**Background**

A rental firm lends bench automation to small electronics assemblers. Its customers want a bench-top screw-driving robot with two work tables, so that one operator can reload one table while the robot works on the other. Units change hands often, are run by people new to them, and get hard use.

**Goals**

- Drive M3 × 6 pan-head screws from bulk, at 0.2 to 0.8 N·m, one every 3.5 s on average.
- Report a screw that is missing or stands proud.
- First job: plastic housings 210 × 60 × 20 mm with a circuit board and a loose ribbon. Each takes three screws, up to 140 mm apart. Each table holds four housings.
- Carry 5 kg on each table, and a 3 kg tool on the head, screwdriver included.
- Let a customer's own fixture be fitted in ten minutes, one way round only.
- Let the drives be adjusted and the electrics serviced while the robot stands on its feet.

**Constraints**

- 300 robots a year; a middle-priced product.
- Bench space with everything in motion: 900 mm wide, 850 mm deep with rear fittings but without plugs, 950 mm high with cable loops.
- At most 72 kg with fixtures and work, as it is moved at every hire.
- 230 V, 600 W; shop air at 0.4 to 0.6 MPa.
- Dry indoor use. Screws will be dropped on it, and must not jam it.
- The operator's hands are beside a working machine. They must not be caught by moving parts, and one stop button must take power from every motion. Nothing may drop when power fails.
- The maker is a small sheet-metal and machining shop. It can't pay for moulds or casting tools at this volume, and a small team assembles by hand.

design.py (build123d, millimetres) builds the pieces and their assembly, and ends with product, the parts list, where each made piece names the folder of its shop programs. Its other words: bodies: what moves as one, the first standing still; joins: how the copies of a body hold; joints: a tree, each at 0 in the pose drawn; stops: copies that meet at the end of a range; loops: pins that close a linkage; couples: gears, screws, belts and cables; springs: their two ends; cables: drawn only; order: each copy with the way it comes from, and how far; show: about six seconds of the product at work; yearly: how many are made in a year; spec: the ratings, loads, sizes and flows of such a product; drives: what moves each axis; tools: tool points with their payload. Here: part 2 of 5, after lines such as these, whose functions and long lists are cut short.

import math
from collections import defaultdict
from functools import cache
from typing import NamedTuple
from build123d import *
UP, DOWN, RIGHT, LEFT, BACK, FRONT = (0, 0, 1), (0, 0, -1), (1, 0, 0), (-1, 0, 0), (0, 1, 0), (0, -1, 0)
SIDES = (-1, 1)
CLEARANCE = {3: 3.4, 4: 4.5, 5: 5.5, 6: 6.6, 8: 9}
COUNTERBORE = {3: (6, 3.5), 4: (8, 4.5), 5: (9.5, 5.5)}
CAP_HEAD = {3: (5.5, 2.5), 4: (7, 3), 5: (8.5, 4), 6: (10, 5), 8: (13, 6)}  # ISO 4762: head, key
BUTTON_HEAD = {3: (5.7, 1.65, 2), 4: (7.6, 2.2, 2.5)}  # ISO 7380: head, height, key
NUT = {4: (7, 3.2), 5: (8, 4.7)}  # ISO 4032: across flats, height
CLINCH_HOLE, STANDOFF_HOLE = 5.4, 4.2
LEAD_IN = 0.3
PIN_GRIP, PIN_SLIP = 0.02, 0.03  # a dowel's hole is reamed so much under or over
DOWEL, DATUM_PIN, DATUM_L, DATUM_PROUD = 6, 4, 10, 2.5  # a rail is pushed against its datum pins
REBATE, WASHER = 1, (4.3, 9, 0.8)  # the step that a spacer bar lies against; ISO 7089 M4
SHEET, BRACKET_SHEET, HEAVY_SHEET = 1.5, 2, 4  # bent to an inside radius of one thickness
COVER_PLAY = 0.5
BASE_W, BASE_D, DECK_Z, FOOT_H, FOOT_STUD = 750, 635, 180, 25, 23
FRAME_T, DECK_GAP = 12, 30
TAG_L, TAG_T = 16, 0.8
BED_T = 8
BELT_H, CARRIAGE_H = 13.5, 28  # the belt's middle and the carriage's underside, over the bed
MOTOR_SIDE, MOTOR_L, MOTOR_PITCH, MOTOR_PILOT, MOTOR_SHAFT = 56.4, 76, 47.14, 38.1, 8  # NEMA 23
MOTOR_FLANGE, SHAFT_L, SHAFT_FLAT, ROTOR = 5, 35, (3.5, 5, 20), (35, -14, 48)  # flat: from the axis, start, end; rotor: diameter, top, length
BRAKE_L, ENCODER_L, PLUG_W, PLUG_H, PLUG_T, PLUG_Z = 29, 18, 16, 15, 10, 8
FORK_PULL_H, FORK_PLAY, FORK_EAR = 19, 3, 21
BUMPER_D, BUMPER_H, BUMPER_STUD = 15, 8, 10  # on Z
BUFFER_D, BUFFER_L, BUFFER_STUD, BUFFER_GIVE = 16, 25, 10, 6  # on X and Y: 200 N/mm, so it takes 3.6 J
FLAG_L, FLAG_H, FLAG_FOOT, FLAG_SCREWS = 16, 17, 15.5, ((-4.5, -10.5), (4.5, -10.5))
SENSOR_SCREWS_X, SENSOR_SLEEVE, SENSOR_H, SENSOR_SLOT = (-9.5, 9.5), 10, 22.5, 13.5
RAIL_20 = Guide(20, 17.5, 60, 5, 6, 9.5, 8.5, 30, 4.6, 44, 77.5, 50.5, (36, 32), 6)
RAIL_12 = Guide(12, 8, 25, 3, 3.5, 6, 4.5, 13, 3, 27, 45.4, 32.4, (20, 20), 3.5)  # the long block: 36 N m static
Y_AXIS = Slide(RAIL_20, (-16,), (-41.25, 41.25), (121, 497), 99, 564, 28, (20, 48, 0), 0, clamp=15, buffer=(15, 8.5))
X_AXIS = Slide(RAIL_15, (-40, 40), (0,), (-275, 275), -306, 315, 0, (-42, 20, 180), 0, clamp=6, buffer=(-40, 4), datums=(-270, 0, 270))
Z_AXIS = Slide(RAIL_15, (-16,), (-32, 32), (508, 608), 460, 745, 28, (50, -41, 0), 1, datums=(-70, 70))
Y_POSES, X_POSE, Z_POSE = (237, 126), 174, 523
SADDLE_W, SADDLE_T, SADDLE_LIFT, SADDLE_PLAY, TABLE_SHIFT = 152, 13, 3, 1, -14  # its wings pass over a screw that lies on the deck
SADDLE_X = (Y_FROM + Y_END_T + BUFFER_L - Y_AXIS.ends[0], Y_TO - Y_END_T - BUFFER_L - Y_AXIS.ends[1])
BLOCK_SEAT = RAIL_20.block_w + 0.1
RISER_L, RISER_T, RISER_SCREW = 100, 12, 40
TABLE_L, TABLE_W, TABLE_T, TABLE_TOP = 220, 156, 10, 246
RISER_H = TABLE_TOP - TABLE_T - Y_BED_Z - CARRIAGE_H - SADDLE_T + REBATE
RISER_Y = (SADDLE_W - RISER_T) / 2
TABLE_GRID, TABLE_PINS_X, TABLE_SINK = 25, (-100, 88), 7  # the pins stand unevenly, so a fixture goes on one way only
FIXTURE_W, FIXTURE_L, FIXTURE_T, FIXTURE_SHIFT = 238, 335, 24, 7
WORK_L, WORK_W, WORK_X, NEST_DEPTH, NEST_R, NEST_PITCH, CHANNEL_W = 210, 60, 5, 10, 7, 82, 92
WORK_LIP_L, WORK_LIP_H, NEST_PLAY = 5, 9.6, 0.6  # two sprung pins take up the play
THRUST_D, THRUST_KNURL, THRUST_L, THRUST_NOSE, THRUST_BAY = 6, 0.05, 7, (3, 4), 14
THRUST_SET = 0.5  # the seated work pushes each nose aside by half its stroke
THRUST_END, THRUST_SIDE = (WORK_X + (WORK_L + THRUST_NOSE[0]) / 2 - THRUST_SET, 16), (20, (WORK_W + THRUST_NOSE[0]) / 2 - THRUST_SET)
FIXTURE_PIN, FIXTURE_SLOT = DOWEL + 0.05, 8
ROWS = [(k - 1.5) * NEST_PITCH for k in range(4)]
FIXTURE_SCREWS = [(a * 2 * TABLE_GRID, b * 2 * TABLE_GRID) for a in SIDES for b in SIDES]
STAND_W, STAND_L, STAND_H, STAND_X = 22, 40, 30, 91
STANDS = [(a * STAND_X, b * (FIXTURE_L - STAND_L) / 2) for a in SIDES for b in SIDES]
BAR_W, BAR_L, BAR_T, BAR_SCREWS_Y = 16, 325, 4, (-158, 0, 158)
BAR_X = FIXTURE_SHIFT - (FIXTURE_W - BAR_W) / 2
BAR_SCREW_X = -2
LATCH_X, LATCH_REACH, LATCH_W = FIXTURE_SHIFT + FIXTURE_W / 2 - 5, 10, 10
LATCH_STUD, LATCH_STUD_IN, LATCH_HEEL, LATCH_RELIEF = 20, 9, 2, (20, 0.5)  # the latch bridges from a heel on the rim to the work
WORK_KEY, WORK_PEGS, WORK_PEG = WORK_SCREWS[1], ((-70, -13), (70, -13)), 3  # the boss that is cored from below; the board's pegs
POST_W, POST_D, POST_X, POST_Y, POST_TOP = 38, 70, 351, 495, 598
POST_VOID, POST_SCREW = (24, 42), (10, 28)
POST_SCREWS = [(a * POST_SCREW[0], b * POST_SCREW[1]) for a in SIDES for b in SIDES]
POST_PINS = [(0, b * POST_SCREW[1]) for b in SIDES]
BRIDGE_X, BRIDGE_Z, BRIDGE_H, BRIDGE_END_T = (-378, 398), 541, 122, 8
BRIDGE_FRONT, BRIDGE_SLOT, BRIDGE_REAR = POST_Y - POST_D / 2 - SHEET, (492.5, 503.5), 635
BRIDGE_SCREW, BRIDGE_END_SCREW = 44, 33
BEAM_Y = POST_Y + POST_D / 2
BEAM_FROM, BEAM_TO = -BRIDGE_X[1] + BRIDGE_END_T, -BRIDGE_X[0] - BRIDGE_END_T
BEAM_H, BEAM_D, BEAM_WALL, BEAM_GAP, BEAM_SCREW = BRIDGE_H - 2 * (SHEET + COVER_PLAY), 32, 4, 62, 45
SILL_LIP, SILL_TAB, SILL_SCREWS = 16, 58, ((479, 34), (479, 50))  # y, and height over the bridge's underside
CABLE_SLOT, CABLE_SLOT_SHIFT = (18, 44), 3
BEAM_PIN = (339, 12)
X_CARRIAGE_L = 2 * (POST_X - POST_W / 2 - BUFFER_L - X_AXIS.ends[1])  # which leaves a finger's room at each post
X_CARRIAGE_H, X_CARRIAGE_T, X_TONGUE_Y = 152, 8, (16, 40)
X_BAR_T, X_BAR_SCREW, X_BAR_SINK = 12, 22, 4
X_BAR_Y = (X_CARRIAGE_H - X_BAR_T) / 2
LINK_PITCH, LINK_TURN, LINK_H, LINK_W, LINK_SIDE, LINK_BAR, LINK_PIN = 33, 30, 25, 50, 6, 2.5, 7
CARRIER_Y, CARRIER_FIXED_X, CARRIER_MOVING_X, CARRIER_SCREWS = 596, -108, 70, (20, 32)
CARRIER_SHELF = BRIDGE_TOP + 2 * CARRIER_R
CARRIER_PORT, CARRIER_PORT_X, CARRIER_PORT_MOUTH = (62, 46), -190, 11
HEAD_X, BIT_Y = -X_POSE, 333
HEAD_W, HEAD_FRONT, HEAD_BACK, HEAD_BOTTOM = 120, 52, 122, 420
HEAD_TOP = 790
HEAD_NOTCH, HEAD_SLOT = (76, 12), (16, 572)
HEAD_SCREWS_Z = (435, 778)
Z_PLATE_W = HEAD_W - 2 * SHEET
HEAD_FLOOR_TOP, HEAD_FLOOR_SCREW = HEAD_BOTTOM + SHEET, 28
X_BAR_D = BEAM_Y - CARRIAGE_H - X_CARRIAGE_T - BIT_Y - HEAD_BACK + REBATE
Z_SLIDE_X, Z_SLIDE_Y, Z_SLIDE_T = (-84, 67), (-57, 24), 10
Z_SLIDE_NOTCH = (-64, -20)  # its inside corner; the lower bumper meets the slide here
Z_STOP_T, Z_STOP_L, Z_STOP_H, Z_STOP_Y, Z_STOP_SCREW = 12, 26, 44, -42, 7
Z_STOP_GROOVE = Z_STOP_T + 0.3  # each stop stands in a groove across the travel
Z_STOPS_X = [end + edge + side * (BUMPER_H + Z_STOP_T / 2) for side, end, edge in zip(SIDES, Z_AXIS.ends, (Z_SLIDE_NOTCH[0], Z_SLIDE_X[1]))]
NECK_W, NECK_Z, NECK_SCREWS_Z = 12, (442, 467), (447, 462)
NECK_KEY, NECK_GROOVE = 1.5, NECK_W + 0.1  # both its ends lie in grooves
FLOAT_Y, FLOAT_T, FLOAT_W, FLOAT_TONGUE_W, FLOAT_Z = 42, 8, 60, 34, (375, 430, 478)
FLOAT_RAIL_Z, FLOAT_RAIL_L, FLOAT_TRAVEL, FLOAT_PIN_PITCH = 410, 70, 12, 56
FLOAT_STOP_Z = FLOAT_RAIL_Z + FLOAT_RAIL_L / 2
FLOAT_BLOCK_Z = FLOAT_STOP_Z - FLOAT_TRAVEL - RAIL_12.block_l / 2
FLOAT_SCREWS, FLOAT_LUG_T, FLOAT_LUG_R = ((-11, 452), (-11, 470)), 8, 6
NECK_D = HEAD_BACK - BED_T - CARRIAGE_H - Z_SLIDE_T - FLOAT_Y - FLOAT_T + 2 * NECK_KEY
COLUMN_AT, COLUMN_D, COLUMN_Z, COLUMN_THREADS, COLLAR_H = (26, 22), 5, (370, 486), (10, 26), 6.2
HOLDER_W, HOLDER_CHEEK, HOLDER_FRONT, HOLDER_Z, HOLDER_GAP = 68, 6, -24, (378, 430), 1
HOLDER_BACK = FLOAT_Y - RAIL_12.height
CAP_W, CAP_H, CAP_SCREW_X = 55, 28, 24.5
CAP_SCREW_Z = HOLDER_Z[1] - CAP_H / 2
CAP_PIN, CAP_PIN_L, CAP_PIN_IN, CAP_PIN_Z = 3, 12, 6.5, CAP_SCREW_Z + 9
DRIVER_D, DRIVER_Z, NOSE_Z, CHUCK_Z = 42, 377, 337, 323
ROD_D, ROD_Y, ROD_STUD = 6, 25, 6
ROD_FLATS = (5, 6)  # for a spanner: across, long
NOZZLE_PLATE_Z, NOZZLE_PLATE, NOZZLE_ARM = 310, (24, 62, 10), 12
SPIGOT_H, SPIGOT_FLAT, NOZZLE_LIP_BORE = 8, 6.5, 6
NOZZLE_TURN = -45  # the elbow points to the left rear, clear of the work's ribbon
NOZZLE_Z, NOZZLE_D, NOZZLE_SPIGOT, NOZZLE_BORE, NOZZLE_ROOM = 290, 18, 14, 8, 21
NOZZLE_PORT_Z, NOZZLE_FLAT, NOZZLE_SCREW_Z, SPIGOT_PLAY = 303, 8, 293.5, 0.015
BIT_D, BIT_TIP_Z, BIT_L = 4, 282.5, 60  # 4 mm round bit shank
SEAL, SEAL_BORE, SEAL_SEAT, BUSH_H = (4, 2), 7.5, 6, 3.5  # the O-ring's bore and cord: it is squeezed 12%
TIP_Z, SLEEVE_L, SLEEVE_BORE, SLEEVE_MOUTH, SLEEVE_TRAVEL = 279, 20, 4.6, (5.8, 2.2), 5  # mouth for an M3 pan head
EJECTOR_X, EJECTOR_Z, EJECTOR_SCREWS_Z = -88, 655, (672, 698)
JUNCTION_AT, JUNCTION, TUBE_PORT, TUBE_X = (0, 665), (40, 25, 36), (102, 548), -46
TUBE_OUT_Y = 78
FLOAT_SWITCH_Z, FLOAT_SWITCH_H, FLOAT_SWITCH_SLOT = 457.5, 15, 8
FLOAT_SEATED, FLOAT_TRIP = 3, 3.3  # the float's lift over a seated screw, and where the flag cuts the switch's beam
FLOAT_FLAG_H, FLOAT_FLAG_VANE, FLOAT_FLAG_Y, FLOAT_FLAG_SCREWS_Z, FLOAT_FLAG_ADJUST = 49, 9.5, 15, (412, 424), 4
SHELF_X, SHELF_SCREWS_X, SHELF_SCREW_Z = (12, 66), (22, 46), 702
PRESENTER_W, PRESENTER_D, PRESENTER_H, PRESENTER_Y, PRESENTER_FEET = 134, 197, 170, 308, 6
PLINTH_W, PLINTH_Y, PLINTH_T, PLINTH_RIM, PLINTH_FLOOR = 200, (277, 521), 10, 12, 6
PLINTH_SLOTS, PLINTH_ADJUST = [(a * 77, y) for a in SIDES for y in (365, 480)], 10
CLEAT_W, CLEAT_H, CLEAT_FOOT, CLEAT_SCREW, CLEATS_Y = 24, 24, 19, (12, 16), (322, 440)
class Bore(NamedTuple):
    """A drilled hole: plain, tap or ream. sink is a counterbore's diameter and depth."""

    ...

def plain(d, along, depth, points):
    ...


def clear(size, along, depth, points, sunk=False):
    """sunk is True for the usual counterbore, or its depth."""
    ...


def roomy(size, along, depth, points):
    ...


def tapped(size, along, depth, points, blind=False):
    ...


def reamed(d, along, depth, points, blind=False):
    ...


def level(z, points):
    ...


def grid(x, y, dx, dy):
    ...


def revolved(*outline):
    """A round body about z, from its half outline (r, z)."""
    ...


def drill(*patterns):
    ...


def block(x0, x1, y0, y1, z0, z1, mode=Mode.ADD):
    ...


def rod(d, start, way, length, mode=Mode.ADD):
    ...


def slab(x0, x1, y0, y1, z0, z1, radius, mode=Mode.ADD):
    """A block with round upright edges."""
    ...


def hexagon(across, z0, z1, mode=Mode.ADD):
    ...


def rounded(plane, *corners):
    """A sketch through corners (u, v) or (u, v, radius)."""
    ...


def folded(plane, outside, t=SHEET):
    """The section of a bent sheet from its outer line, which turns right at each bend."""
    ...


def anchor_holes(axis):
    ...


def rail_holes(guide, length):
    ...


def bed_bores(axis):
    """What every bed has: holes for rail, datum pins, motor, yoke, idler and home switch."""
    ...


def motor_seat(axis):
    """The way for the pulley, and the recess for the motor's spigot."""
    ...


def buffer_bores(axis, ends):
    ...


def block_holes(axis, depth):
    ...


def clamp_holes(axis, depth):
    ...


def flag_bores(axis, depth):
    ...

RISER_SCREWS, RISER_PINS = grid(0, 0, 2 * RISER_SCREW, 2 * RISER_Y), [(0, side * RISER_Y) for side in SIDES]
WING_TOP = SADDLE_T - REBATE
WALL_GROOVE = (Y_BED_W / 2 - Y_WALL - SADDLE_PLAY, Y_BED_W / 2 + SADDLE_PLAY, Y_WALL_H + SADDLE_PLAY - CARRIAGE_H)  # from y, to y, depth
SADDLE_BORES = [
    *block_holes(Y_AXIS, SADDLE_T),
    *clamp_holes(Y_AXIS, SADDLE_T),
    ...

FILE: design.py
@cache
def make_saddle():
    seat, (inner, outer, depth) = BLOCK_SEAT / 2, WALL_GROOVE
    with BuildPart() as saddle:
        slab(*SADDLE_X, -SADDLE_W / 2, SADDLE_W / 2, 0, SADDLE_T, 3)
        block(*SADDLE_X, Y_AXIS.rails_y[0] - seat, Y_AXIS.rails_y[0] + seat, 0, RAIL_20.height - CARRIAGE_H, Mode.SUBTRACT)
        for side in SIDES:
            block(*SADDLE_X, side * inner, side * outer, 0, depth, Mode.SUBTRACT)
            block(*SADDLE_X, side * inner, side * SADDLE_W, 0, SADDLE_LIFT, Mode.SUBTRACT)
            block(*SADDLE_X, side * (RISER_Y - RISER_T / 2), side * SADDLE_W, WING_TOP, SADDLE_T, Mode.SUBTRACT)
        drill(SADDLE_BORES)
    return saddle.part


RISER_BORES = [*clear(5, DOWN, RISER_H, [(side * RISER_SCREW, 0, RISER_H) for side in SIDES]), *plain(DOWEL + 0.2, DOWN, RISER_H, [(0, 0, RISER_H)])]


@cache
def make_table_riser():
    with BuildPart() as riser:
        block(-RISER_L / 2, RISER_L / 2, -RISER_T / 2, RISER_T / 2, 0, RISER_H)
        drill(RISER_BORES)
    return riser.part


TABLE_HOLES = clear(5, DOWN, TABLE_T, level(0, RISER_SCREWS), sunk=TABLE_SINK)
TABLE_BORES = [
    *TABLE_HOLES,
    *tapped(5, DOWN, TABLE_T, [(i * TABLE_GRID, k * TABLE_GRID, 0) for i in range(-3, 4) for k in range(-2, 3)]),
    *reamed(DOWEL - PIN_GRIP, DOWN, TABLE_T, [(x, 0, 0) for x in TABLE_PINS_X]),
    *reamed(DOWEL + PIN_SLIP, DOWN, TABLE_T, level(0, RISER_PINS)),
]


@cache
def make_table():
    with BuildPart() as table:
        slab(-TABLE_L / 2, TABLE_L / 2, -TABLE_W / 2, TABLE_W / 2, -TABLE_T, 0, 4)
        drill(TABLE_BORES)
    return table.part


NEST_Z = FIXTURE_T - NEST_DEPTH
LATCH_Z = NEST_Z + WORK_LIP_H
RELIEF_Z, HEEL_X = LATCH_Z - LATCH_RELIEF[1], FIXTURE_SHIFT + FIXTURE_W / 2 - LATCH_HEEL
THRUST_PINS = [(x, row + y) for row in ROWS for x, y in (THRUST_END, THRUST_SIDE)]
KEY_PINS = {side: [(WORK_X + side * WORK_KEY[0], row + side * WORK_KEY[1]) for row in ROWS] for side in SIDES}  # for the left and the right table; a reversed housing rides on the pin
FIXTURE_HOLES = clear(5, DOWN, NEST_Z, level(NEST_Z, FIXTURE_SCREWS), sunk=True)
FIXTURE_BORES = [
    *FIXTURE_HOLES,
    *tapped(5, DOWN, NEST_Z, level(NEST_Z, STANDS)),
    *tapped(4, DOWN, 11, [(BAR_X + BAR_SCREW_X, y, FIXTURE_T) for y in BAR_SCREWS_Y] + [(LATCH_X, y, RELIEF_Z) for y in ROWS], blind=True),
    *reamed(THRUST_D - PIN_GRIP, DOWN, THRUST_L, level(NEST_Z, THRUST_PINS), blind=True),
    *reamed(DATUM_PIN - PIN_GRIP, DOWN, DATUM_L - DATUM_PROUD, level(NEST_Z, KEY_PINS[-1] + KEY_PINS[1]), blind=True),
]


@cache
def make_fixture():
    with BuildPart() as fixture:
        slab(FIXTURE_SHIFT - FIXTURE_W / 2, FIXTURE_SHIFT + FIXTURE_W / 2, -FIXTURE_L / 2, FIXTURE_L / 2, 0, FIXTURE_T, 4)
        with BuildSketch(Plane.XY.offset(NEST_Z)):
            with Locations(*[(WORK_X + NEST_PLAY / 2, y + NEST_PLAY / 2) for y in ROWS]):
                RectangleRounded(WORK_L + NEST_PLAY, WORK_W + NEST_PLAY, NEST_R)
            with Locations(*THRUST_PINS[::2]):
                Circle(THRUST_BAY / 2)
            Rectangle(CHANNEL_W, FIXTURE_L)  # finger room
        extrude(amount=NEST_DEPTH, mode=Mode.SUBTRACT)
        block(HEEL_X - LATCH_RELIEF[0], HEEL_X, -FIXTURE_L, FIXTURE_L, RELIEF_Z, FIXTURE_T, Mode.SUBTRACT)
        block(HEEL_X, FIXTURE_W, -FIXTURE_L, FIXTURE_L, LATCH_Z, FIXTURE_T, Mode.SUBTRACT)
        with BuildSketch():  # a hole and a slot for the table's pins
            with Locations((0, TABLE_PINS_X[0])):
                Circle(FIXTURE_PIN / 2)
            with Locations((0, TABLE_PINS_X[1])):
                SlotOverall(FIXTURE_SLOT, FIXTURE_PIN, rotation=90)
        extrude(amount=NEST_Z, mode=Mode.SUBTRACT)
        drill(FIXTURE_BORES)
    return fixture.part


STAND_BORES = clear(5, UP, STAND_H, [(0, 0, -STAND_H)], sunk=True)


@cache
def make_fixture_foot():
    with BuildPart() as foot:
        block(-STAND_W / 2, STAND_W / 2, -STAND_L / 2, STAND_L / 2, -STAND_H, 0)
        drill(STAND_BORES)
    return foot.part


BAR_BORES = clear(4, DOWN, BAR_T, [(BAR_SCREW_X, y, BAR_T) for y in BAR_SCREWS_Y])


@cache
def make_fixture_bar():
    with BuildPart() as bar:
        block(-BAR_W / 2, BAR_W / 2, -BAR_L / 2, BAR_L / 2, 0, BAR_T)
        drill(BAR_BORES)
    return bar.part


@cache
def make_latch():
    with BuildPart() as latch:
        with BuildSketch():
            SlotCenterPoint((-LATCH_REACH / 2, 0), (0, 0), LATCH_W)
            Circle(CLEARANCE[4] / 2, mode=Mode.SUBTRACT)
        extrude(amount=HEAVY_SHEET)
    return latch.part


# ---------------------------------------------------------------- bridge

POST_H, POST_BEAM_Z = POST_TOP - DECK_Z, BRIDGE_Z - DECK_Z
POST_BORES = [
    *tapped(8, UP, 20, level(0, POST_SCREWS), blind=True),
    *reamed(DOWEL + PIN_SLIP, UP, 12, level(0, POST_PINS), blind=True),  # from the same jig as the frame's
    *tapped(8, FRONT, (POST_D - POST_VOID[1]) / 2 + 4, [(x, POST_D / 2, z) for x, z in grid(0, POST_BEAM_Z, 2 * POST_SCREW[0] - 4, 2 * BEAM_SCREW)]),
]
POST_PULL = clear(4, LEFT, POST_W, [(POST_W / 2, POST_D / 2 - FORK_PULL_H, POST_BEAM_Z)])
PAD_BORES = [*clear(8, DOWN, DECK_GAP, level(DECK_GAP, POST_SCREWS)), *clear(6, DOWN, DECK_GAP, level(DECK_GAP, POST_PINS))]


def sill_bores(side):
    """In the inner face of the left (-1) or the right (1) post."""
    return tapped(4, (side, 0, 0), 8, [(-side * POST_W / 2, y - POST_Y, POST_BEAM_Z - BRIDGE_H / 2 + z) for y, z in SILL_SCREWS])


def beam_pin_bore(side):
    return reamed(DOWEL - PIN_GRIP, FRONT, 12, [(side * (BEAM_PIN[0] - POST_X), POST_D / 2, POST_BEAM_Z - BEAM_PIN[1])], blind=True)


def post_section():
    with BuildSketch() as section:
        RectangleRounded(POST_W, POST_D, 1.5)
        RectangleRounded(*POST_VOID, 4, mode=Mode.SUBTRACT)
    return section.sketch


@cache
def make_left_post():
    with BuildPart() as post:
        extrude(post_section(), amount=POST_H)
        with BuildSketch(Plane.XZ.offset(-POST_D / 2)):
            with Locations((-CABLE_SLOT_SHIFT, POST_BEAM_Z)):
                RectangleRounded(*CABLE_SLOT, 5)
        extrude(amount=POST_D / 2, mode=Mode.SUBTRACT)
        drill(POST_BORES, sill_bores(-1), beam_pin_bore(-1))
    return post.part


@cache
def make_right_post():
    with BuildPart() as post:
        extrude(post_section(), amount=POST_H)
        drill(POST_BORES, POST_PULL, sill_bores(1), beam_pin_bore(1))
    return post.part


@cache
def make_post_pad():
    with BuildPart() as pad:
        extrude(post_section(), amount=DECK_GAP)
        drill(PAD_BORES)
    return pad.part


BEAM_SCREWS = [p for side in SIDES for p in grid(side * POST_X, 0, 2 * POST_SCREW[0] - 4, 2 * BEAM_SCREW)]
BEAM_HOLES = clear(8, UP, BED_T, level(-BED_T, BEAM_SCREWS))
BEAM_PINS = [(side * BEAM_PIN[0], BEAM_PIN[1]) for side in SIDES]
BEAM_ACCESS = plain(14, UP, BEAM_WALL, level(-BEAM_D, BEAM_SCREWS))  # the heads pass the hollow and bear on the solid bed
BEAM_BORES = [
    *bed_bores(X_AXIS),
    *reamed(DOWEL + PIN_SLIP, DOWN, BED_T, level(0, BEAM_PINS)),
    *[b for x, way in ((BEAM_FROM, RIGHT), (BEAM_TO, LEFT)) for b in tapped(4, way, 10, [(x, side * BRIDGE_END_SCREW, -BED_T / 2) for side in SIDES], blind=True)],
]


def beam_section():
    outer, inner = BEAM_H / 2, BEAM_GAP / 2
    half = [(outer, 0), (outer, -BEAM_D, 2), (inner, -BEAM_D, 2), (inner, -BED_T, 2)]
    with BuildSketch() as section:
        add(rounded(Plane.XY, *half, *[(-c[0], *c[1:]) for c in reversed(half)]))
        with Locations(*[(side * (outer + inner) / 2, -(BED_T + BEAM_D - BEAM_WALL) / 2) for side in SIDES]):
            RectangleRounded(outer - inner - 2 * BEAM_WALL, BEAM_D - BED_T - BEAM_WALL, 2, mode=Mode.SUBTRACT)
    return section.sketch


@cache
def make_x_beam():
    with BuildPart() as beam:
        extrude(Plane.YZ.offset(BEAM_FROM) * beam_section(), amount=BEAM_TO - BEAM_FROM, dir=RIGHT)
        motor_seat(X_AXIS)
        with BuildSketch():
            with Locations((POST_X + CABLE_SLOT_SHIFT, 0)):
                RectangleRounded(*CABLE_SLOT, 5)
        extrude(amount=-BED_T, mode=Mode.SUBTRACT)
        drill(BEAM_BORES, BEAM_ACCESS, BEAM_HOLES)
    return beam.part


BRIDGE_END_Y = (BRIDGE_FRONT + SHEET, BRIDGE_REAR - SHEET)
BRIDGE_END_HOLES = clear(4, DOWN, BRIDGE_END_T, [(BEAM_Y + BED_T / 2, side * BRIDGE_END_SCREW, BRIDGE_END_T) for side in SIDES])
BRIDGE_END_KEY = plain(5, DOWN, BRIDGE_END_T, [(BEAM_Y - FORK_PULL_H, 0, BRIDGE_END_T)])  # for a key to the X belt's tensioner
BRIDGE_END_BORES = [*BRIDGE_END_HOLES, *BRIDGE_END_KEY, *[b for y, way in zip(BRIDGE_END_Y, (RIGHT, LEFT)) for b in tapped(3, way, 8, [(y, side * BRIDGE_SCREW, BRIDGE_END_T / 2) for side in SIDES], blind=True)]]


@cache
def make_bridge_end():
    with BuildPart() as plate:
        slab(*BRIDGE_END_Y, -BEAM_H / 2, BEAM_H / 2, 0, BRIDGE_END_T, 2)
        drill(BRIDGE_END_BORES)
    return plate.part


BRIDGE_SCREWS = [(x, side * BRIDGE_SCREW) for x in (BRIDGE_X[0] + BRIDGE_END_T / 2, BRIDGE_X[1] - BRIDGE_END_T / 2) for side in SIDES]
FRONT_COVER_HOLES = roomy(3, BACK, SHEET, [(x, BRIDGE_FRONT, z) for x, z in BRIDGE_SCREWS])
REAR_COVER_HOLES = roomy(3, FRONT, SHEET, [(x, BRIDGE_REAR, z) for x, z in BRIDGE_SCREWS])
BETWEEN_POSTS = POST_X - POST_W / 2 - 1
CARRIER_NUTS = [(CARRIER_FIXED_X - x, CARRIER_Y) for x in CARRIER_SCREWS]


@cache
def make_bridge_front_cover():
    """It slides out sideways from behind the head, and so opens the X belt."""
    half = BRIDGE_H / 2
    with BuildPart() as cover:
        extrude(folded(Plane.YZ.offset(BRIDGE_X[0]), ((BRIDGE_FRONT, -half), (BRIDGE_FRONT, half), (BRIDGE_SLOT[0], half))), amount=BRIDGE_X[1] - BRIDGE_X[0], dir=RIGHT)
        drill(FRONT_COVER_HOLES)
    return cover.part


SILL_HALF, SILL_FRONT = POST_X - POST_W / 2 - WASHER[2], BRIDGE_FRONT + SHEET + COVER_PLAY  # it goes in free between the posts, and washers fill the gaps
SILL_HOLES = [roomy(4, (side, 0, 0), SHEET, [(side * (SILL_HALF - SHEET), y, z) for y, z in SILL_SCREWS]) for side in SIDES]


@cache
def make_bridge_sill():  # shuts the bridge's underside in front of the carriage
    relief = 3 * SHEET
    with BuildPart() as sill:
        extrude(folded(Plane.YZ, ((BRIDGE_SLOT[0], 0), (SILL_FRONT, 0), (SILL_FRONT, SILL_LIP))), amount=SILL_HALF - relief, both=True)
        tabs = ((SILL_HALF, SILL_TAB), (SILL_HALF, 0), (-SILL_HALF, 0), (-SILL_HALF, SILL_TAB))
        extrude(folded(Plane.XZ.offset(-BRIDGE_SLOT[0]), tabs), amount=BRIDGE_SLOT[0] - SILL_FRONT - relief, dir=FRONT)
        drill(*SILL_HOLES)
    return sill.part


@cache
def make_bridge_rear_cover():
    half = BRIDGE_H / 2
    with BuildPart() as cover:
        extrude(folded(Plane.YZ.offset(BRIDGE_X[0]), ((BRIDGE_SLOT[1], half), (BRIDGE_REAR, half), (BRIDGE_REAR, -half), (BRIDGE_SLOT[1], -half))), amount=BRIDGE_X[1] - BRIDGE_X[0], dir=RIGHT)
        for side, end in zip(SIDES, BRIDGE_X):  # room for the posts
            block(side * BETWEEN_POSTS, end, BRIDGE_SLOT[1], BEAM_Y + 1, -half, SHEET - half, Mode.SUBTRACT)
        slab(CARRIER_PORT_X - CARRIER_PORT[0] / 2, CARRIER_PORT_X + CARRIER_PORT[0] / 2, CARRIER_Y - CARRIER_PORT[1] / 2, CARRIER_Y + CARRIER_PORT[1] / 2, half - SHEET, half, 6, Mode.SUBTRACT)
        block(*[CARRIER_PORT_X + side * CARRIER_PORT_MOUTH / 2 for side in SIDES], BRIDGE_SLOT[1], CARRIER_Y, half - SHEET, half, Mode.SUBTRACT)  # the cables slip out here as the cover comes off
        drill(REAR_COVER_HOLES, plain(CLINCH_HOLE, DOWN, SHEET, level(half, CARRIER_NUTS)))
    return cover.part


X_BAR_SCREWS, X_BAR_PINS = grid(0, 0, 2 * X_BAR_SCREW, 2 * X_BAR_Y), [(0, side * X_BAR_Y) for side in SIDES]
X_BAR_SEAT = X_CARRIAGE_T - REBATE
X_CARRIAGE_HOLES = clear(5, UP, X_BAR_SEAT, level(0, X_BAR_SCREWS), sunk=X_BAR_SINK)
X_BUFFERS = buffer_bores(X_AXIS, (-X_CARRIAGE_L / 2, X_CARRIAGE_L / 2))
X_CARRIAGE_BORES = [
    *block_holes(X_AXIS, X_CARRIAGE_T),
    *clamp_holes(X_AXIS, X_CARRIAGE_T),
    *flag_bores(X_AXIS, X_CARRIAGE_T),
    *X_CARRIAGE_HOLES,
    *X_BUFFERS,
    *reamed(DOWEL - PIN_GRIP, DOWN, X_BAR_SEAT, level(X_BAR_SEAT, X_BAR_PINS)),
]


@cache
def make_x_carriage():
    half, high, tip, (near, far) = X_CARRIAGE_L / 2, X_CARRIAGE_H / 2, X_AXIS.flag[0] - FLAG_L / 2, X_TONGUE_Y
    tongue = [(-half, far, 7), (tip, far, 2), (tip, near, 2), (-half, near, 7)]  # for the flag
    with BuildPart() as carriage:
        extrude(rounded(Plane.XY, (-half, -high, 2), (half, -high, 2), (half, high, 2), (-half, high, 2), *tongue), amount=X_CARRIAGE_T, dir=UP)
        for side in SIDES:
            block(-half, half, side * (high - X_BAR_T), side * high, X_BAR_SEAT, X_CARRIAGE_T, Mode.SUBTRACT)
        drill(X_CARRIAGE_BORES)
    return carriage.part


X_BAR_BORES = [*clear(5, DOWN, X_BAR_D, [(side * X_BAR_SCREW, 0, X_BAR_D) for side in SIDES]), *plain(DOWEL + 0.2, DOWN, X_BAR_D, [(0, 0, X_BAR_D)])]


@cache
def make_carriage_bar():
    with BuildPart() as bar:
        block(-X_CARRIAGE_L / 2, X_CARRIAGE_L / 2, -X_BAR_T / 2, X_BAR_T / 2, 0, X_BAR_D)
        drill(X_BAR_BORES)
    return bar.part


# ---------------------------------------------------------------- head

EJECTOR_PLATE_SCREWS = [(-48, z) for z in EJECTOR_SCREWS_Z]
JUNCTION_SCREWS = [(JUNCTION_AT[0], JUNCTION_AT[1] + side * 25) for side in SIDES]
Z_PLATE_BORES = [
    *bed_bores(Z_AXIS),
    *tapped(5, UP, BED_T, [(BRIDGE_Z + y, x, -BED_T) for x, y in X_BAR_SCREWS]),
    *reamed(DOWEL + PIN_SLIP, UP, BED_T, [(BRIDGE_Z + y, x, -BED_T) for x, y in X_BAR_PINS]),
    *anchor_holes(Z_AXIS),
    *tapped(4, DOWN, BED_T - REBATE, [(x, Z_STOP_Y + side * Z_STOP_SCREW, -REBATE) for x in Z_STOPS_X for side in SIDES]),
    *tapped(4, DOWN, BED_T, [(z, -x, 0) for x, z in [*[(x, SHELF_SCREW_Z) for x in SHELF_SCREWS_X], *EJECTOR_PLATE_SCREWS, *JUNCTION_SCREWS]]),
    *[b for side in SIDES for b in tapped(3, (0, -side, 0), 7, [(z, side * Z_PLATE_W / 2, -BED_T / 2) for z in HEAD_SCREWS_Z], blind=True)],
    *tapped(3, RIGHT, 7, [(HEAD_FLOOR_TOP, side * HEAD_FLOOR_SCREW, -BED_T / 2) for side in SIDES], blind=True),
]


@cache
def make_z_plate():
    with BuildPart() as plate:
        slab(HEAD_FLOOR_TOP, HEAD_TOP - SHEET - COVER_PLAY, -Z_PLATE_W / 2, Z_PLATE_W / 2, -BED_T, 0, 2)
        motor_seat(Z_AXIS)
        with BuildSketch():
            for x in Z_STOPS_X:
                SlotCenterPoint((x, -Z_PLATE_W / 2), (x, Z_STOP_Y + Z_STOP_L / 2), Z_STOP_GROOVE)
        extrude(amount=-REBATE, mode=Mode.SUBTRACT)
        drill(Z_PLATE_BORES)
    return plate.part


Z_STOP_HOLES = clear(4, DOWN, Z_STOP_H, [(0, side * Z_STOP_SCREW, Z_STOP_H) for side in SIDES])
Z_STOP_BUMPER = tapped(4, LEFT, Z_STOP_T, [(Z_STOP_T / 2, 0, REBATE + CARRIAGE_H + Z_SLIDE_T / 2)])


@cache
def make_z_stop():
    with BuildPart() as stop:
        block(-Z_STOP_T / 2, Z_STOP_T / 2, -Z_STOP_L / 2, Z_STOP_L / 2, 0, Z_STOP_H)
        drill(Z_STOP_HOLES, Z_STOP_BUMPER)
    return stop.part


Z_SLIDE_BORES = [*block_holes(Z_AXIS, Z_SLIDE_T), *clamp_holes(Z_AXIS, Z_SLIDE_T), *flag_bores(Z_AXIS, Z_SLIDE_T), *tapped(4, DOWN, Z_SLIDE_T - NECK_KEY, [(z - Z_POSE, 0, Z_SLIDE_T - NECK_KEY) for z in NECK_SCREWS_Z])]


@cache
def make_z_slide():
    (low, high), (right, left), (shoulder, tongue) = Z_SLIDE_X, Z_SLIDE_Y, Z_SLIDE_NOTCH
    with BuildPart() as slide:
        extrude(rounded(Plane.XY, (low, tongue, 4), (shoulder, tongue, 7), (shoulder, right, 4), (high, right, 4), (high, left, 4), (low, left, 4)), amount=Z_SLIDE_T, dir=UP)
        with BuildSketch(Plane.XY.offset(Z_SLIDE_T)):
            SlotCenterPoint((Z_SLIDE_X[0], 0), (NECK_Z[1] - Z_POSE, 0), NECK_GROOVE)
        extrude(amount=-NECK_KEY, mode=Mode.SUBTRACT)
        drill(Z_SLIDE_BORES)
    return slide.part


NECK_BORES = clear(4, BACK, NECK_D, [(0, 0, z - NECK_Z[0]) for z in NECK_SCREWS_Z])


@cache
def make_neck():
    with BuildPart() as neck:
        block(-NECK_W / 2, NECK_W / 2, 0, NECK_D, 0, NECK_Z[1] - NECK_Z[0])
        drill(NECK_BORES)
    return neck.part


HEAD_COVER_HOLES = [b for side in SIDES for b in roomy(3, (-side, 0, 0), SHEET, [(side * HEAD_W / 2, HEAD_BACK - BED_T / 2, z) for z in HEAD_SCREWS_Z])]


@cache
def make_head_cover():
    """It lifts off upward, past the driver's neck, and so opens the Z belt."""
    half, lid, shoulder = HEAD_W / 2, HEAD_W / 2 - 3 * SHEET, HEAD_TOP - 3 * SHEET
    with BuildPart() as cover:
        extrude(folded(Plane.XY.offset(HEAD_BOTTOM), ((half, HEAD_BACK), (half, HEAD_FRONT), (-half, HEAD_FRONT), (-half, HEAD_BACK))), amount=shoulder - HEAD_BOTTOM, dir=UP)
        extrude(folded(Plane.YZ, ((HEAD_FRONT, shoulder - 1), (HEAD_FRONT, HEAD_TOP), (HEAD_BACK, HEAD_TOP))), amount=lid, both=True)
        with BuildSketch(Plane.XZ.offset(-HEAD_FRONT)):
            with Locations((0, HEAD_BOTTOM)):
                RectangleRounded(HEAD_NOTCH[0], 2 * HEAD_NOTCH[1], 2)
                SlotOverall(2 * (HEAD_SLOT[1] - HEAD_BOTTOM) + HEAD_SLOT[0], HEAD_SLOT[0], rotation=90)  # behind the driver
        extrude(amount=-SHEET, mode=Mode.SUBTRACT)
        drill(HEAD_COVER_HOLES, plain(10, RIGHT, SHEET, [(-half, *TUBE_PORT)]))
    return cover.part


HEAD_FLOOR_HOLES = clear(3, UP, SHEET, [(side * HEAD_FLOOR_SCREW, HEAD_BACK - BED_T / 2, 0) for side in SIDES])


@cache
def make_head_floor():  # keeps fingers from the Z idler
    half = Z_PLATE_W / 2 - COVER_PLAY
    with BuildPart() as floor:
        slab(-half, half, HEAD_FRONT + SHEET + COVER_PLAY, HEAD_BACK, 0, SHEET, 2)
        drill(HEAD_FLOOR_HOLES, plain(10, UP, SHEET, [(TUBE_X, TUBE_OUT_Y, 0)]))
        drill(plain(5, UP, SHEET, [(-Z_AXIS.belt_y, HEAD_BACK - BED_T - FORK_PULL_H, 0)]))  # for a key to the Z belt's tensioner
    return floor.part


SHELF_HOLES = clear(4, FRONT, HEAVY_SHEET, [(x, HEAD_BACK + HEAVY_SHEET, SHELF_SCREW_Z) for x in SHELF_SCREWS_X])
SHELF_NUTS = [(CARRIER_MOVING_X - x, CARRIER_Y - BIT_Y) for x in CARRIER_SCREWS]


@cache
def make_carrier_shelf():
    line = ((HEAD_BACK, SHELF_SCREW_Z - 10), (HEAD_BACK, CARRIER_SHELF), (CARRIER_Y - BIT_Y + LINK_W / 2, CARRIER_SHELF))
    with BuildPart() as shelf:
        extrude(folded(Plane.YZ.offset(SHELF_X[0]), line, HEAVY_SHEET), amount=SHELF_X[1] - SHELF_X[0], dir=RIGHT)
        drill(SHELF_HOLES, plain(CLINCH_HOLE, DOWN, HEAVY_SHEET, level(CARRIER_SHELF, SHELF_NUTS)))
    return shelf.part


EJECTOR_PLATE_HOLES = clear(4, DOWN, HEAVY_SHEET, [(-x, z - EJECTOR_Z, HEAVY_SHEET) for x, z in EJECTOR_PLATE_SCREWS])
EJECTOR_HOLES = clear(4, DOWN, HEAVY_SHEET, [(-EJECTOR_X, z - EJECTOR_Z, HEAVY_SHEET) for z in EJECTOR_SCREWS_Z])


@cache
def make_ejector_plate():
    with BuildPart() as plate:
        slab(40, 8 - EJECTOR_X, 9, 51, 0, HEAVY_SHEET, 4)
        drill(EJECTOR_PLATE_HOLES, EJECTOR_HOLES)
    return plate.part


FLOAT_NECK_HOLES = [Bore("plain", (0, z, 0), DOWN, CLEARANCE[4], FLOAT_T, False, (COUNTERBORE[4][0], 4.2)) for z in NECK_SCREWS_Z]
FLOAT_PINS = grid(0, FLOAT_RAIL_Z, RAIL_12.width + DATUM_PIN + PIN_SLIP, FLOAT_PIN_PITCH)  # the rail lies between them
FLOAT_BORES = [
    *FLOAT_NECK_HOLES,
    *tapped(3, DOWN, FLOAT_T, [(0, FLOAT_RAIL_Z + z, 0) for z in rail_holes(RAIL_12, FLOAT_RAIL_L)]),
    *tapped(4, DOWN, FLOAT_T, level(0, FLOAT_SCREWS)),
    *reamed(DATUM_PIN - PIN_GRIP, DOWN, FLOAT_T, level(0, FLOAT_PINS)),
]


@cache
def make_float_plate():
    low, waist, top = FLOAT_Z
    half = [(FLOAT_W / 2, low, 4), (FLOAT_W / 2, waist, 4), (FLOAT_TONGUE_W / 2, waist, 7), (FLOAT_TONGUE_W / 2, top, 2)]
    with BuildPart() as plate:
        extrude(rounded(Plane.XY, *half, *[(-x, y, r) for x, y, r in reversed(half)]), amount=FLOAT_T, dir=DOWN)
        with BuildSketch(Plane.XY.offset(-FLOAT_T)):
            SlotCenterPoint((0, top), (0, NECK_Z[0]), NECK_GROOVE)
        extrude(amount=NECK_KEY, mode=Mode.SUBTRACT)
        drill(FLOAT_BORES)
    return plate.part


FLOAT_SWITCH_Y = (HOLDER_BACK + FLOAT_Y) / 2
FLOAT_STOP_HOLES = clear(4, BACK, FLOAT_Y - HOLDER_BACK, [(x, HOLDER_BACK, z) for x, z in FLOAT_SCREWS], sunk=True)

FLOAT_STOP_BORES = [
    *FLOAT_STOP_HOLES,
    *tapped(3, LEFT, 7, [(FLOAT_TONGUE_W / 2, FLOAT_SWITCH_Y, FLOAT_SWITCH_Z + z) for z in SENSOR_SCREWS_X], blind=True),
    *tapped(5, UP, FLOAT_LUG_T, [(*COLUMN_AT, FLOAT_Z[2] - FLOAT_LUG_T)]),
]


@cache
def make_float_stop():
    (x, y), r, top = COLUMN_AT, FLOAT_LUG_R, FLOAT_Z[2]
    with BuildPart() as stop:
        block(-FLOAT_TONGUE_W / 2, FLOAT_TONGUE_W / 2, HOLDER_BACK, FLOAT_Y, FLOAT_STOP_Z, top)
        lug = rounded(Plane.XY.offset(top), (0, HOLDER_BACK), (x - r, HOLDER_BACK, 3), (x - r, y - r, 5), (x + r, y - r, 5), (x + r, FLOAT_Y, 5), (0, FLOAT_Y))
        extrude(lug, amount=FLOAT_LUG_T, dir=DOWN)
        drill(FLOAT_STOP_BORES)
    return stop.part


FLOAT_FLAG_TOP = FLOAT_SWITCH_Z - FLOAT_TRIP
FLOAT_FLAG_HOLES = clear(3, LEFT, SHEET, [(HOLDER_W / 2 + SHEET, FLOAT_FLAG_Y, z) for z in FLOAT_FLAG_SCREWS_Z])


@cache
def make_float_flag():
    x, y = HOLDER_W / 2 + SHEET, FLOAT_SWITCH_Y + SHEET / 2
    with BuildPart() as flag:
        extrude(folded(Plane.XY.offset(FLOAT_FLAG_TOP), ((x - FLOAT_FLAG_VANE, y), (x, y), (x, FLOAT_FLAG_Y - 5))), amount=FLOAT_FLAG_H, dir=DOWN)
        with BuildSketch(Plane.YZ.offset(x)):
            with Locations(*[(FLOAT_FLAG_Y, z) for z in FLOAT_FLAG_SCREWS_Z]):
                SlotCenterToCenter(FLOAT_FLAG_ADJUST, CLEARANCE[3], rotation=90)  # to set the trip height
        extrude(amount=-SHEET, mode=Mode.SUBTRACT)
    return flag.part


COLUMN_L, COLUMN_TIP = COLUMN_Z[1] - COLUMN_Z[0], 0.6


@cache
def make_float_column():
    with BuildPart() as column:
        rod(COLUMN_D, (0, 0, 0), UP, COLUMN_L)
        chamfer(column.edges().filter_by(GeomType.CIRCLE), COLUMN_TIP)
    return column.part


@cache
def make_spring(wire, outer, fitted_length, **coils):
    with BuildPart() as spring:
        rod(outer, (0, 0, 0), UP, fitted_length)
        Hole(outer / 2 - wire)
    return spring.part


HOLDER_H = HOLDER_Z[1] - HOLDER_Z[0]
HOLDER_HOLES = [Bore("plain", (x, 16, z), BACK, CLEARANCE[3], HOLDER_BACK - 16, False, (COUNTERBORE[3][0], 10)) for x, z in grid(0, FLOAT_BLOCK_Z, *RAIL_12.holes[::-1])]
HOLDER_BORES = [
    *HOLDER_HOLES,
    *tapped(3, BACK, 9, [(side * CAP_SCREW_X, HOLDER_GAP / 2, CAP_SCREW_Z) for side in SIDES], blind=True),
    *reamed(CAP_PIN - PIN_GRIP, BACK, CAP_PIN_IN, [(side * CAP_SCREW_X, HOLDER_GAP / 2, CAP_PIN_Z) for side in SIDES], blind=True),
    *tapped(3, LEFT, 6, [(HOLDER_W / 2, FLOAT_FLAG_Y, z) for z in FLOAT_FLAG_SCREWS_Z], blind=True),
    *tapped(3, UP, 8, [(0, ROD_Y, HOLDER_Z[0])], blind=True),
    *clear(COLUMN_D, UP, HOLDER_H, [(*COLUMN_AT, HOLDER_Z[0])]),
]


@cache
def make_driver_holder():
    inner = HOLDER_W / 2 - HOLDER_CHEEK
    with BuildPart() as holder:
        slab(-HOLDER_W / 2, HOLDER_W / 2, HOLDER_FRONT, HOLDER_BACK, *HOLDER_Z, 2)
        block(-inner, inner, HOLDER_FRONT, HOLDER_GAP / 2, *HOLDER_Z, Mode.SUBTRACT)
        rod(DRIVER_D, (0, 0, HOLDER_Z[0]), UP, HOLDER_H, Mode.SUBTRACT)
        drill(HOLDER_BORES)
    return holder.part


CAP_Z = HOLDER_Z[1] - CAP_H
CAP_HOLES = clear(3, BACK, HOLDER_BACK - HOLDER_GAP / 2, [(side * CAP_SCREW_X, -HOLDER_BACK, CAP_SCREW_Z) for side in SIDES])
CAP_BORES = [
    *CAP_HOLES,
    *reamed(CAP_PIN + PIN_SLIP, FRONT, CAP_PIN_IN, [(side * CAP_SCREW_X, -HOLDER_GAP / 2, CAP_PIN_Z) for side in SIDES], blind=True),
    *tapped(3, UP, 8, [(0, -ROD_Y, CAP_Z)], blind=True),
]


@cache
def make_driver_cap():
    with BuildPart() as cap:
        block(-CAP_W / 2, CAP_W / 2, -HOLDER_BACK, -HOLDER_GAP / 2, CAP_Z, HOLDER_Z[1])
        chamfer(cap.edges().filter_by(Axis.Z), 0.5)
        rod(DRIVER_D, (0, 0, CAP_Z), UP, CAP_H, Mode.SUBTRACT)
        drill(CAP_BORES)
    return cap.part


ROD_Z = NOZZLE_PLATE_Z + NOZZLE_PLATE[2]
FRONT_ROD_L, REAR_ROD_L = CAP_Z - ROD_Z, HOLDER_Z[0] - ROD_Z
ROD_BORES = tapped(3, UP, 8, [(0, 0, 0)], blind=True)
ROD_RELIEF = (2.3, 1.1)  # diameter and width of the thread's relief


@cache
def make_nozzle_rod(length):
    (relief_d, relief_w), top = ROD_RELIEF, length + ROD_STUD
    with BuildPart() as bar:
        with BuildSketch(Plane.XZ):
            Polygon((0, 0), (ROD_D / 2, 0), (ROD_D / 2, length), (relief_d / 2, length), (relief_d / 2, length + relief_w), (1.5, length + relief_w), (1.5, top - 0.4), (1.1, top), (0, top), align=None)
        revolve(axis=Axis.Z)
        for side in SIDES:
            block(side * ROD_FLATS[0] / 2, side * ROD_D, -ROD_D, ROD_D, 0, ROD_FLATS[1], Mode.SUBTRACT)
        drill(ROD_BORES)
    return bar.part


NOZZLE_PLATE_HOLES = clear(3, UP, NOZZLE_PLATE[2], [(0, side * ROD_Y, 0) for side in SIDES])
NOZZLE_SOCKET = Bore("plain", (0, 0, 0), UP, NOZZLE_LIP_BORE, NOZZLE_PLATE[2], False, (NOZZLE_SPIGOT, SPIGOT_H + 0.1))  # its lip keeps the bit's bush in
NOZZLE_LOCK_WAY, NOZZLE_HUB = Vector(RIGHT).rotate(Axis.Z, NOZZLE_TURN), (NOZZLE_PLATE[0] + NOZZLE_ARM) / 2 * math.cos(math.radians(NOZZLE_TURN))
NOZZLE_PLATE_BORES = [*NOZZLE_PLATE_HOLES, NOZZLE_SOCKET, *tapped(3, tuple(-NOZZLE_LOCK_WAY), NOZZLE_HUB - SPIGOT_FLAT, [tuple(NOZZLE_LOCK_WAY * NOZZLE_HUB + Vector(0, 0, SPIGOT_H / 2))])]


@cache
def make_nozzle_plate():
    w, l, t = NOZZLE_PLATE
    arm = NOZZLE_ARM / 2
    half = [(arm, -l / 2, 4), (arm, -w / 2, 6.5), (w / 2, -arm, 3), (w / 2, arm, 3), (arm, w / 2, 6.5), (arm, l / 2, 4)]
    with BuildPart() as plate:
        extrude(rounded(Plane.XY, *half, *[(-x, y, r) for x, y, r in reversed(half)]), amount=t, dir=UP)
        drill(NOZZLE_PLATE_BORES)
    return plate.part


NOZZLE_BODY_H = NOZZLE_PLATE_Z - NOZZLE_Z
NOZZLE_H = NOZZLE_BODY_H + SPIGOT_H
NOZZLE_PORT = tapped(5, RIGHT, NOZZLE_FLAT - 2, [(-NOZZLE_FLAT, 0, NOZZLE_PORT_Z - NOZZLE_Z)])
NOZZLE_KEEPER = tapped(3, RIGHT, NOZZLE_FLAT - 3, [(-NOZZLE_FLAT, 0, NOZZLE_SCREW_Z - NOZZLE_Z)])


@cache
def make_nozzle_body():
    r, spigot, bore, seat, way = NOZZLE_D / 2, NOZZLE_SPIGOT / 2 - SPIGOT_PLAY, NOZZLE_BORE / 2, SEAL_BORE / 2, SLEEVE_BORE / 2
    with BuildPart() as body:
        with BuildSketch(Plane.XZ):
            Polygon((bore + LEAD_IN, 0), (r - 1, 0), (r, 1), (r, NOZZLE_BODY_H), (spigot, NOZZLE_BODY_H), (spigot, NOZZLE_H - 0.5), (spigot - 0.5, NOZZLE_H), (seat + LEAD_IN, NOZZLE_H), (seat, NOZZLE_H - LEAD_IN),
                    (seat, NOZZLE_H - SEAL_SEAT), (way, NOZZLE_H - SEAL_SEAT), (way, NOZZLE_ROOM), (bore, NOZZLE_ROOM), (bore, LEAD_IN), align=None)
        revolve(axis=Axis.Z)
        block(-r, -NOZZLE_FLAT, -r, r, 0, NOZZLE_H, Mode.SUBTRACT)  # seat for the elbow
        block(SPIGOT_FLAT, r, -r, r, NOZZLE_BODY_H, NOZZLE_H, Mode.SUBTRACT)  # one set screw clocks it here, and frees it for a change of bit
        drill(NOZZLE_PORT, NOZZLE_KEEPER)
    return body.part


SLEEVE_D, SLEEVE_FLAT, SLEEVE_NOSE = NOZZLE_BORE - 0.05, 3, (6.8, 3)
SLEEVE_FLAT_Z = (NOZZLE_SCREW_Z - TIP_Z - 1.5 - SLEEVE_TRAVEL, NOZZLE_SCREW_Z - TIP_Z + 1.5)


@cache
def make_nozzle_sleeve():
    r, (mouth_d, mouth_h) = SLEEVE_D / 2, SLEEVE_MOUTH
    with BuildPart() as sleeve:
        with BuildSketch(Plane.XZ):
            Polygon((mouth_d / 2, 0), (SLEEVE_NOSE[0] / 2, 0), (r, SLEEVE_NOSE[1]), (r, SLEEVE_L), (SLEEVE_BORE / 2, SLEEVE_L), (SLEEVE_BORE / 2, mouth_h), (mouth_d / 2, mouth_h), align=None)
        revolve(axis=Axis.Z)
        block(-r, -SLEEVE_FLAT, -r, r, *SLEEVE_FLAT_Z, Mode.SUBTRACT)  # the keeper screw rides on this flat
    return sleeve.part


BUSH_D, BUSH_BORE = SEAL_BORE - 0.05, BIT_D + 0.1


@cache
def make_bit_bush():  # guides the bit and shuts the O-ring's groove
    with BuildPart() as bush:
        rod(BUSH_D, (0, 0, 0), UP, BUSH_H)
        chamfer(bush.edges().sort_by(Axis.Z)[0], LEAD_IN)
        Hole(BUSH_BORE / 2)
    return bush.part


# ---------------------------------------------------------------- presenter's mount

CLEATS = [(side, y) for side in SIDES for y in CLEATS_Y]
PLINTH_BORES = tapped(4, DOWN, PLINTH_FLOOR, [(side * (PRESENTER_W / 2 + CLEAT_SCREW[0]), y, PLINTH_FLOOR) for side, y in CLEATS])


@cache
def make_presenter_plinth():
    half, (front, rear) = PLINTH_W / 2, PLINTH_Y
    with BuildPart() as plinth:
        slab(-half, half, front, rear, 0, PLINTH_T, 3)
        slab(PLINTH_RIM - half, half - PLINTH_RIM, front + PLINTH_RIM, rear - PLINTH_RIM, PLINTH_FLOOR, PLINTH_T, 9, Mode.SUBTRACT)
        with BuildSketch():
            with Locations(*PLINTH_SLOTS):
                SlotCenterToCenter(PLINTH_ADJUST, CLEARANCE[4], rotation=90)  # to bring the pick point under the bit
        extrude(amount=PLINTH_T, mode=Mode.SUBTRACT)
        drill(PLINTH_BORES)
    return plinth.part


CLEAT_FOOT_HOLE = roomy(4, DOWN, SHEET, [(CLEAT_SCREW[0], 0, SHEET)])
CLEAT_SIDE_HOLE = roomy(4, LEFT, SHEET, [(SHEET, 0, CLEAT_SCREW[1])])


@cache
def make_presenter_cleat():
    with BuildPart() as cleat:
        extrude(folded(Plane.XZ, ((CLEAT_FOOT, 0), (0, 0), (0, CLEAT_H))), amount=CLEAT_W / 2, both=True)
        drill(CLEAT_FOOT_HOLE, CLEAT_SIDE_HOLE)
    return cleat.part


# ---------------------------------------------------------------- standard parts


def shank(size, length):
    """Half outline of a screw below its head."""
    tip = 0.12 * size
    return (0, -length), (size / 2 - tip, -length), (size / 2, tip - length), (size / 2, 0)


@cache
def make_cap_screw(size, length):  # ISO 4762
    head, key = CAP_HEAD[size]
    with BuildPart() as screw:
        add(revolved(*shank(size, length), (head / 2, 0), (head / 2, 0.9 * size), (0.45 * head, size), (0, size)))
        hexagon(key, 0.45 * size, size, Mode.SUBTRACT)
    return screw.part


@cache
def make_button_screw(size, length):  # ISO 7380
    head, height, key = BUTTON_HEAD[size]
    rim, crown = (head / 2, 0.15 * height), (0.22 * head, height)
    with BuildPart() as screw:
        with BuildSketch(Plane.XZ):
            with BuildLine():
                Polyline(crown, (0, height), *shank(size, length), (head / 2, 0), rim)
                RadiusArc(crown, rim, 0.55 * head)
            make_face()
        revolve(axis=Axis.Z)
        hexagon(key, 0.4 * height, height, Mode.SUBTRACT)
    return screw.part


@cache
def make_set_screw(size, length):  # ISO 4026
    with BuildPart() as screw:
        add(revolved(*shank(size, length), (0, 0)))
        hexagon(size / 2, -size / 2, 0, Mode.SUBTRACT)
    return screw.part


@cache
def make_dowel(d, length):  # ISO 2338
    with BuildPart() as dowel:
        rod(d, (0, 0, 0), UP, length)
        chamfer(dowel.edges().filter_by(GeomType.CIRCLE), d / 10)
    return dowel.part


@cache
def make_nut(size, across, height):
    with BuildPart() as nut:
        hexagon(across, 0, height)
        Hole(size / 2)
    return nut.part


@cache
def make_collar_nut():  # ISO 7040 M5
    across, height = NUT[COLUMN_D]
    with BuildPart() as nut:
        hexagon(across, 0, height)
        add(revolved((0, height), (3.75, height), (3.2, COLLAR_H), (0, COLLAR_H)))
        Hole(COLUMN_D / 2)
    return nut.part


@cache
def make_ring(bore, outside, height):
    with BuildPart() as ring:
        rod(outside, (0, 0, 0), UP, height)
        Hole(bore / 2)
    return ring.part


@cache
def make_clinch_nut():
    with BuildPart() as nut:
        rod(7.9, (0, 0, 0), UP, 2)
        rod(CLINCH_HOLE, (0, 0, 0), DOWN, 0.9)
        Hole(2)
    return nut.part


@cache
def make_earth_stud():
    with BuildPart() as stud:
        rod(4, (0, 0, 0), UP, 12)
        chamfer(stud.edges().sort_by(Axis.Z)[-1], 0.45)
    return stud.part


@cache
def make_earth_tag():
    with BuildPart() as tag:
        rod(8, (0, 0, 0), UP, TAG_T)
        block(0, TAG_L, -2, 2, 0, TAG_T)
        block(TAG_L / 2, TAG_L, -2, 2, 0, 4)
        Hole(2.15)
    return tag.part


@cache
def make_deck_standoff():
    with BuildPart() as standoff:
        hexagon(7, 0, DECK_GAP)
        rod(4, (0, 0, 0), DOWN, 8)
        rod(4, (0, 0, DECK_GAP), DOWN, 10, Mode.SUBTRACT)
    return standoff.part


@cache
def make_foot():
    with BuildPart() as foot:
        with BuildSketch(Plane.XZ):
            Polygon((0, -FOOT_H), (16.8, -FOOT_H), (20, 0), (4, 0), (4, FOOT_STUD - 1), (3, FOOT_STUD), (0, FOOT_STUD), align=None)
        revolve(axis=Axis.Z)
    return foot.part


@cache
def make_grommet():
    with BuildPart() as grommet:
        with BuildSketch(Plane.XZ):
            Polygon((3.5, 2), (6, 2), (7, 0), (5, 0), (5, -SHEET), (7, -SHEET), (6, -SHEET - 2), (3.5, -SHEET - 2), align=None)
        revolve(axis=Axis.Z)
    return grommet.part


@cache
def make_wing_nut():  # DIN 315, M4
    with BuildPart() as nut:
        add(revolved((0, 0), (4, 0), (3.2, 5.2), (0, 5.2)))
        with BuildSketch(Plane.XZ):
            SlotCenterPoint((5.7, 6), (7, 7.4), 6)
            mirror(about=Plane.YZ)
        extrude(amount=0.8, both=True)
        Hole(2)
    return nut.part


# ---------------------------------------------------------------- guides, motors and belts, all


def rail_section(guide, play=0):
    half, top = guide.width / 2 + play, guide.rail_h + play
    waist = half - guide.width / 8
    side = [(half, 0), (half, 0.35 * guide.rail_h), (waist, 0.5 * guide.rail_h), (waist, 0.65 * guide.rail_h), (half, 0.8 * guide.rail_h), (half, top)]
    return rounded(Plane.YZ, *side, *[(-y, z) for y, z in reversed(side)])


def rail_bores(guide, length):
    return [Bore("plain", (x, 0, guide.rail_h), DOWN, guide.hole, guide.rail_h, False, (guide.head, guide.sink)) for x in rail_holes(guide, length)]


def block_bores(guide):
    return tapped(guide.screw, DOWN, guide.deep, level(guide.height, grid(0, 0, *guide.holes)))


@cache
def make_rail(guide, length):
    with BuildPart() as rail:
        extrude(rail_section(guide), amount=length / 2, both=True)
        drill(rail_bores(guide, length))
    return rail.part


@cache
def make_rail_block(guide):
    half = guide.block_w / 2
    with BuildPart() as runner:
        block(-guide.steel_l / 2, guide.steel_l / 2, -half, half, guide.gap, guide.height)
        block(-guide.block_l / 2, guide.block_l / 2, 0.5 - half, half - 0.5, guide.gap, guide.height - 1)  # end caps with wipers
        extrude(rail_section(guide, 0.03), amount=guide.block_l, both=True, mode=Mode.SUBTRACT)
        drill(block_bores(guide))
    return runner.part


@cache
def make_bumper():
    with BuildPart() as bumper:
        rod(BUMPER_D, (0, 0, 0), UP, BUMPER_H)
        fillet(bumper.edges().sort_by(Axis.Z)[-1], 1.5)
        rod(4, (0, 0, 0), DOWN, BUMPER_STUD)
    return bumper.part


@cache
def make_buffer():
    with BuildPart() as buffer:
        rod(BUFFER_D, (0, 0, 0), UP, BUFFER_L)
        fillet(buffer.edges().sort_by(Axis.Z)[-1], 1.5)
        rod(4, (0, 0, 0), DOWN, BUFFER_STUD)
    return buffer.part


@cache
def make_thrust_pin():
    nose_d, nose_h = THRUST_NOSE
    with BuildPart() as pin:
        rod(nose_d, (THRUST_SET, 0, 0), UP, nose_h)
        chamfer(pin.edges().sort_by(Axis.Z)[-1], 1.2)
        rod(THRUST_D + THRUST_KNURL, (0, 0, 0), DOWN, THRUST_L)
        chamfer(pin.edges().sort_by(Axis.Z)[0], LEAD_IN)
    return pin.part


SENSOR_HOLES = clear(3, DOWN, 3.5, [(x, 0, 3.5) for x in SENSOR_SCREWS_X])


@cache
def make_slot_switch(height, slot, sleeve=0):
    with BuildPart() as switch:
        slab(-12.5, 12.5, -6.5, 6.5, 0, 3.5, 3)
        block(-3.5, 3.5, -6.5, 6.5, 0, height)
        block(-3.5, 3.5, -2.5, 2.5, height - slot, height, Mode.SUBTRACT)
        if sleeve:
            rod(5.5, (0, 0, 0), DOWN, sleeve)  # the lead's sleeve, through the bed
        drill(SENSOR_HOLES)
    return switch.part


MOTOR_HOLES = plain(5.2, UP, MOTOR_FLANGE, level(-MOTOR_FLANGE, grid(0, 0, MOTOR_PITCH, MOTOR_PITCH)))


def motor_can(length):
    """A length of the motor's body from z = 0 down, with room for the screws at its corners and a plug on its side."""
    half = MOTOR_SIDE / 2
    with BuildPart() as can:
        slab(-half, half, -half, half, -length, 0, 4)
        for x, y in grid(0, 0, MOTOR_PITCH, MOTOR_PITCH):
            rod(9.6, (x, y, 0), DOWN, length, Mode.SUBTRACT)
            block(x, 2 * x, y, 2 * y, -length, 0, Mode.SUBTRACT)
        block(-PLUG_W / 2, PLUG_W / 2, -half - PLUG_H, -half, PLUG_Z - PLUG_T / 2 - length, PLUG_Z + PLUG_T / 2 - length)
    return can.part


@cache
def make_motor_case():
    half = MOTOR_SIDE / 2
    with BuildPart() as case:
        add(motor_can(MOTOR_L))
        slab(-half, half, -half, half, -MOTOR_FLANGE, 0, 4)
        rod(MOTOR_PILOT, (0, 0, 0), UP, 1.6)
        rod(MOTOR_SHAFT + 0.06, (0, 0, 2), DOWN, MOTOR_L + 2, Mode.SUBTRACT)
        rod(ROTOR[0] + 0.4, (0, 0, ROTOR[1] + 0.1), DOWN, ROTOR[2] + 0.2, Mode.SUBTRACT)
        drill(MOTOR_HOLES)
    return case.part


@cache
def make_motor_rotor():
    with BuildPart() as rotor:
        rod(MOTOR_SHAFT, (0, 0, SHAFT_L), DOWN, SHAFT_L + MOTOR_L - 1)
        chamfer(rotor.edges().sort_by(Axis.Z)[-1], 0.4)
        rod(ROTOR[0], (0, 0, ROTOR[1]), DOWN, ROTOR[2])
        block(SHAFT_FLAT[0], MOTOR_SHAFT, -MOTOR_SHAFT, MOTOR_SHAFT, *SHAFT_FLAT[1:], Mode.SUBTRACT)
    return rotor.part


@cache
def make_motor_cap(length):  # encoder or brake
    with BuildPart() as cap:
        add(motor_can(length))
    return cap.part
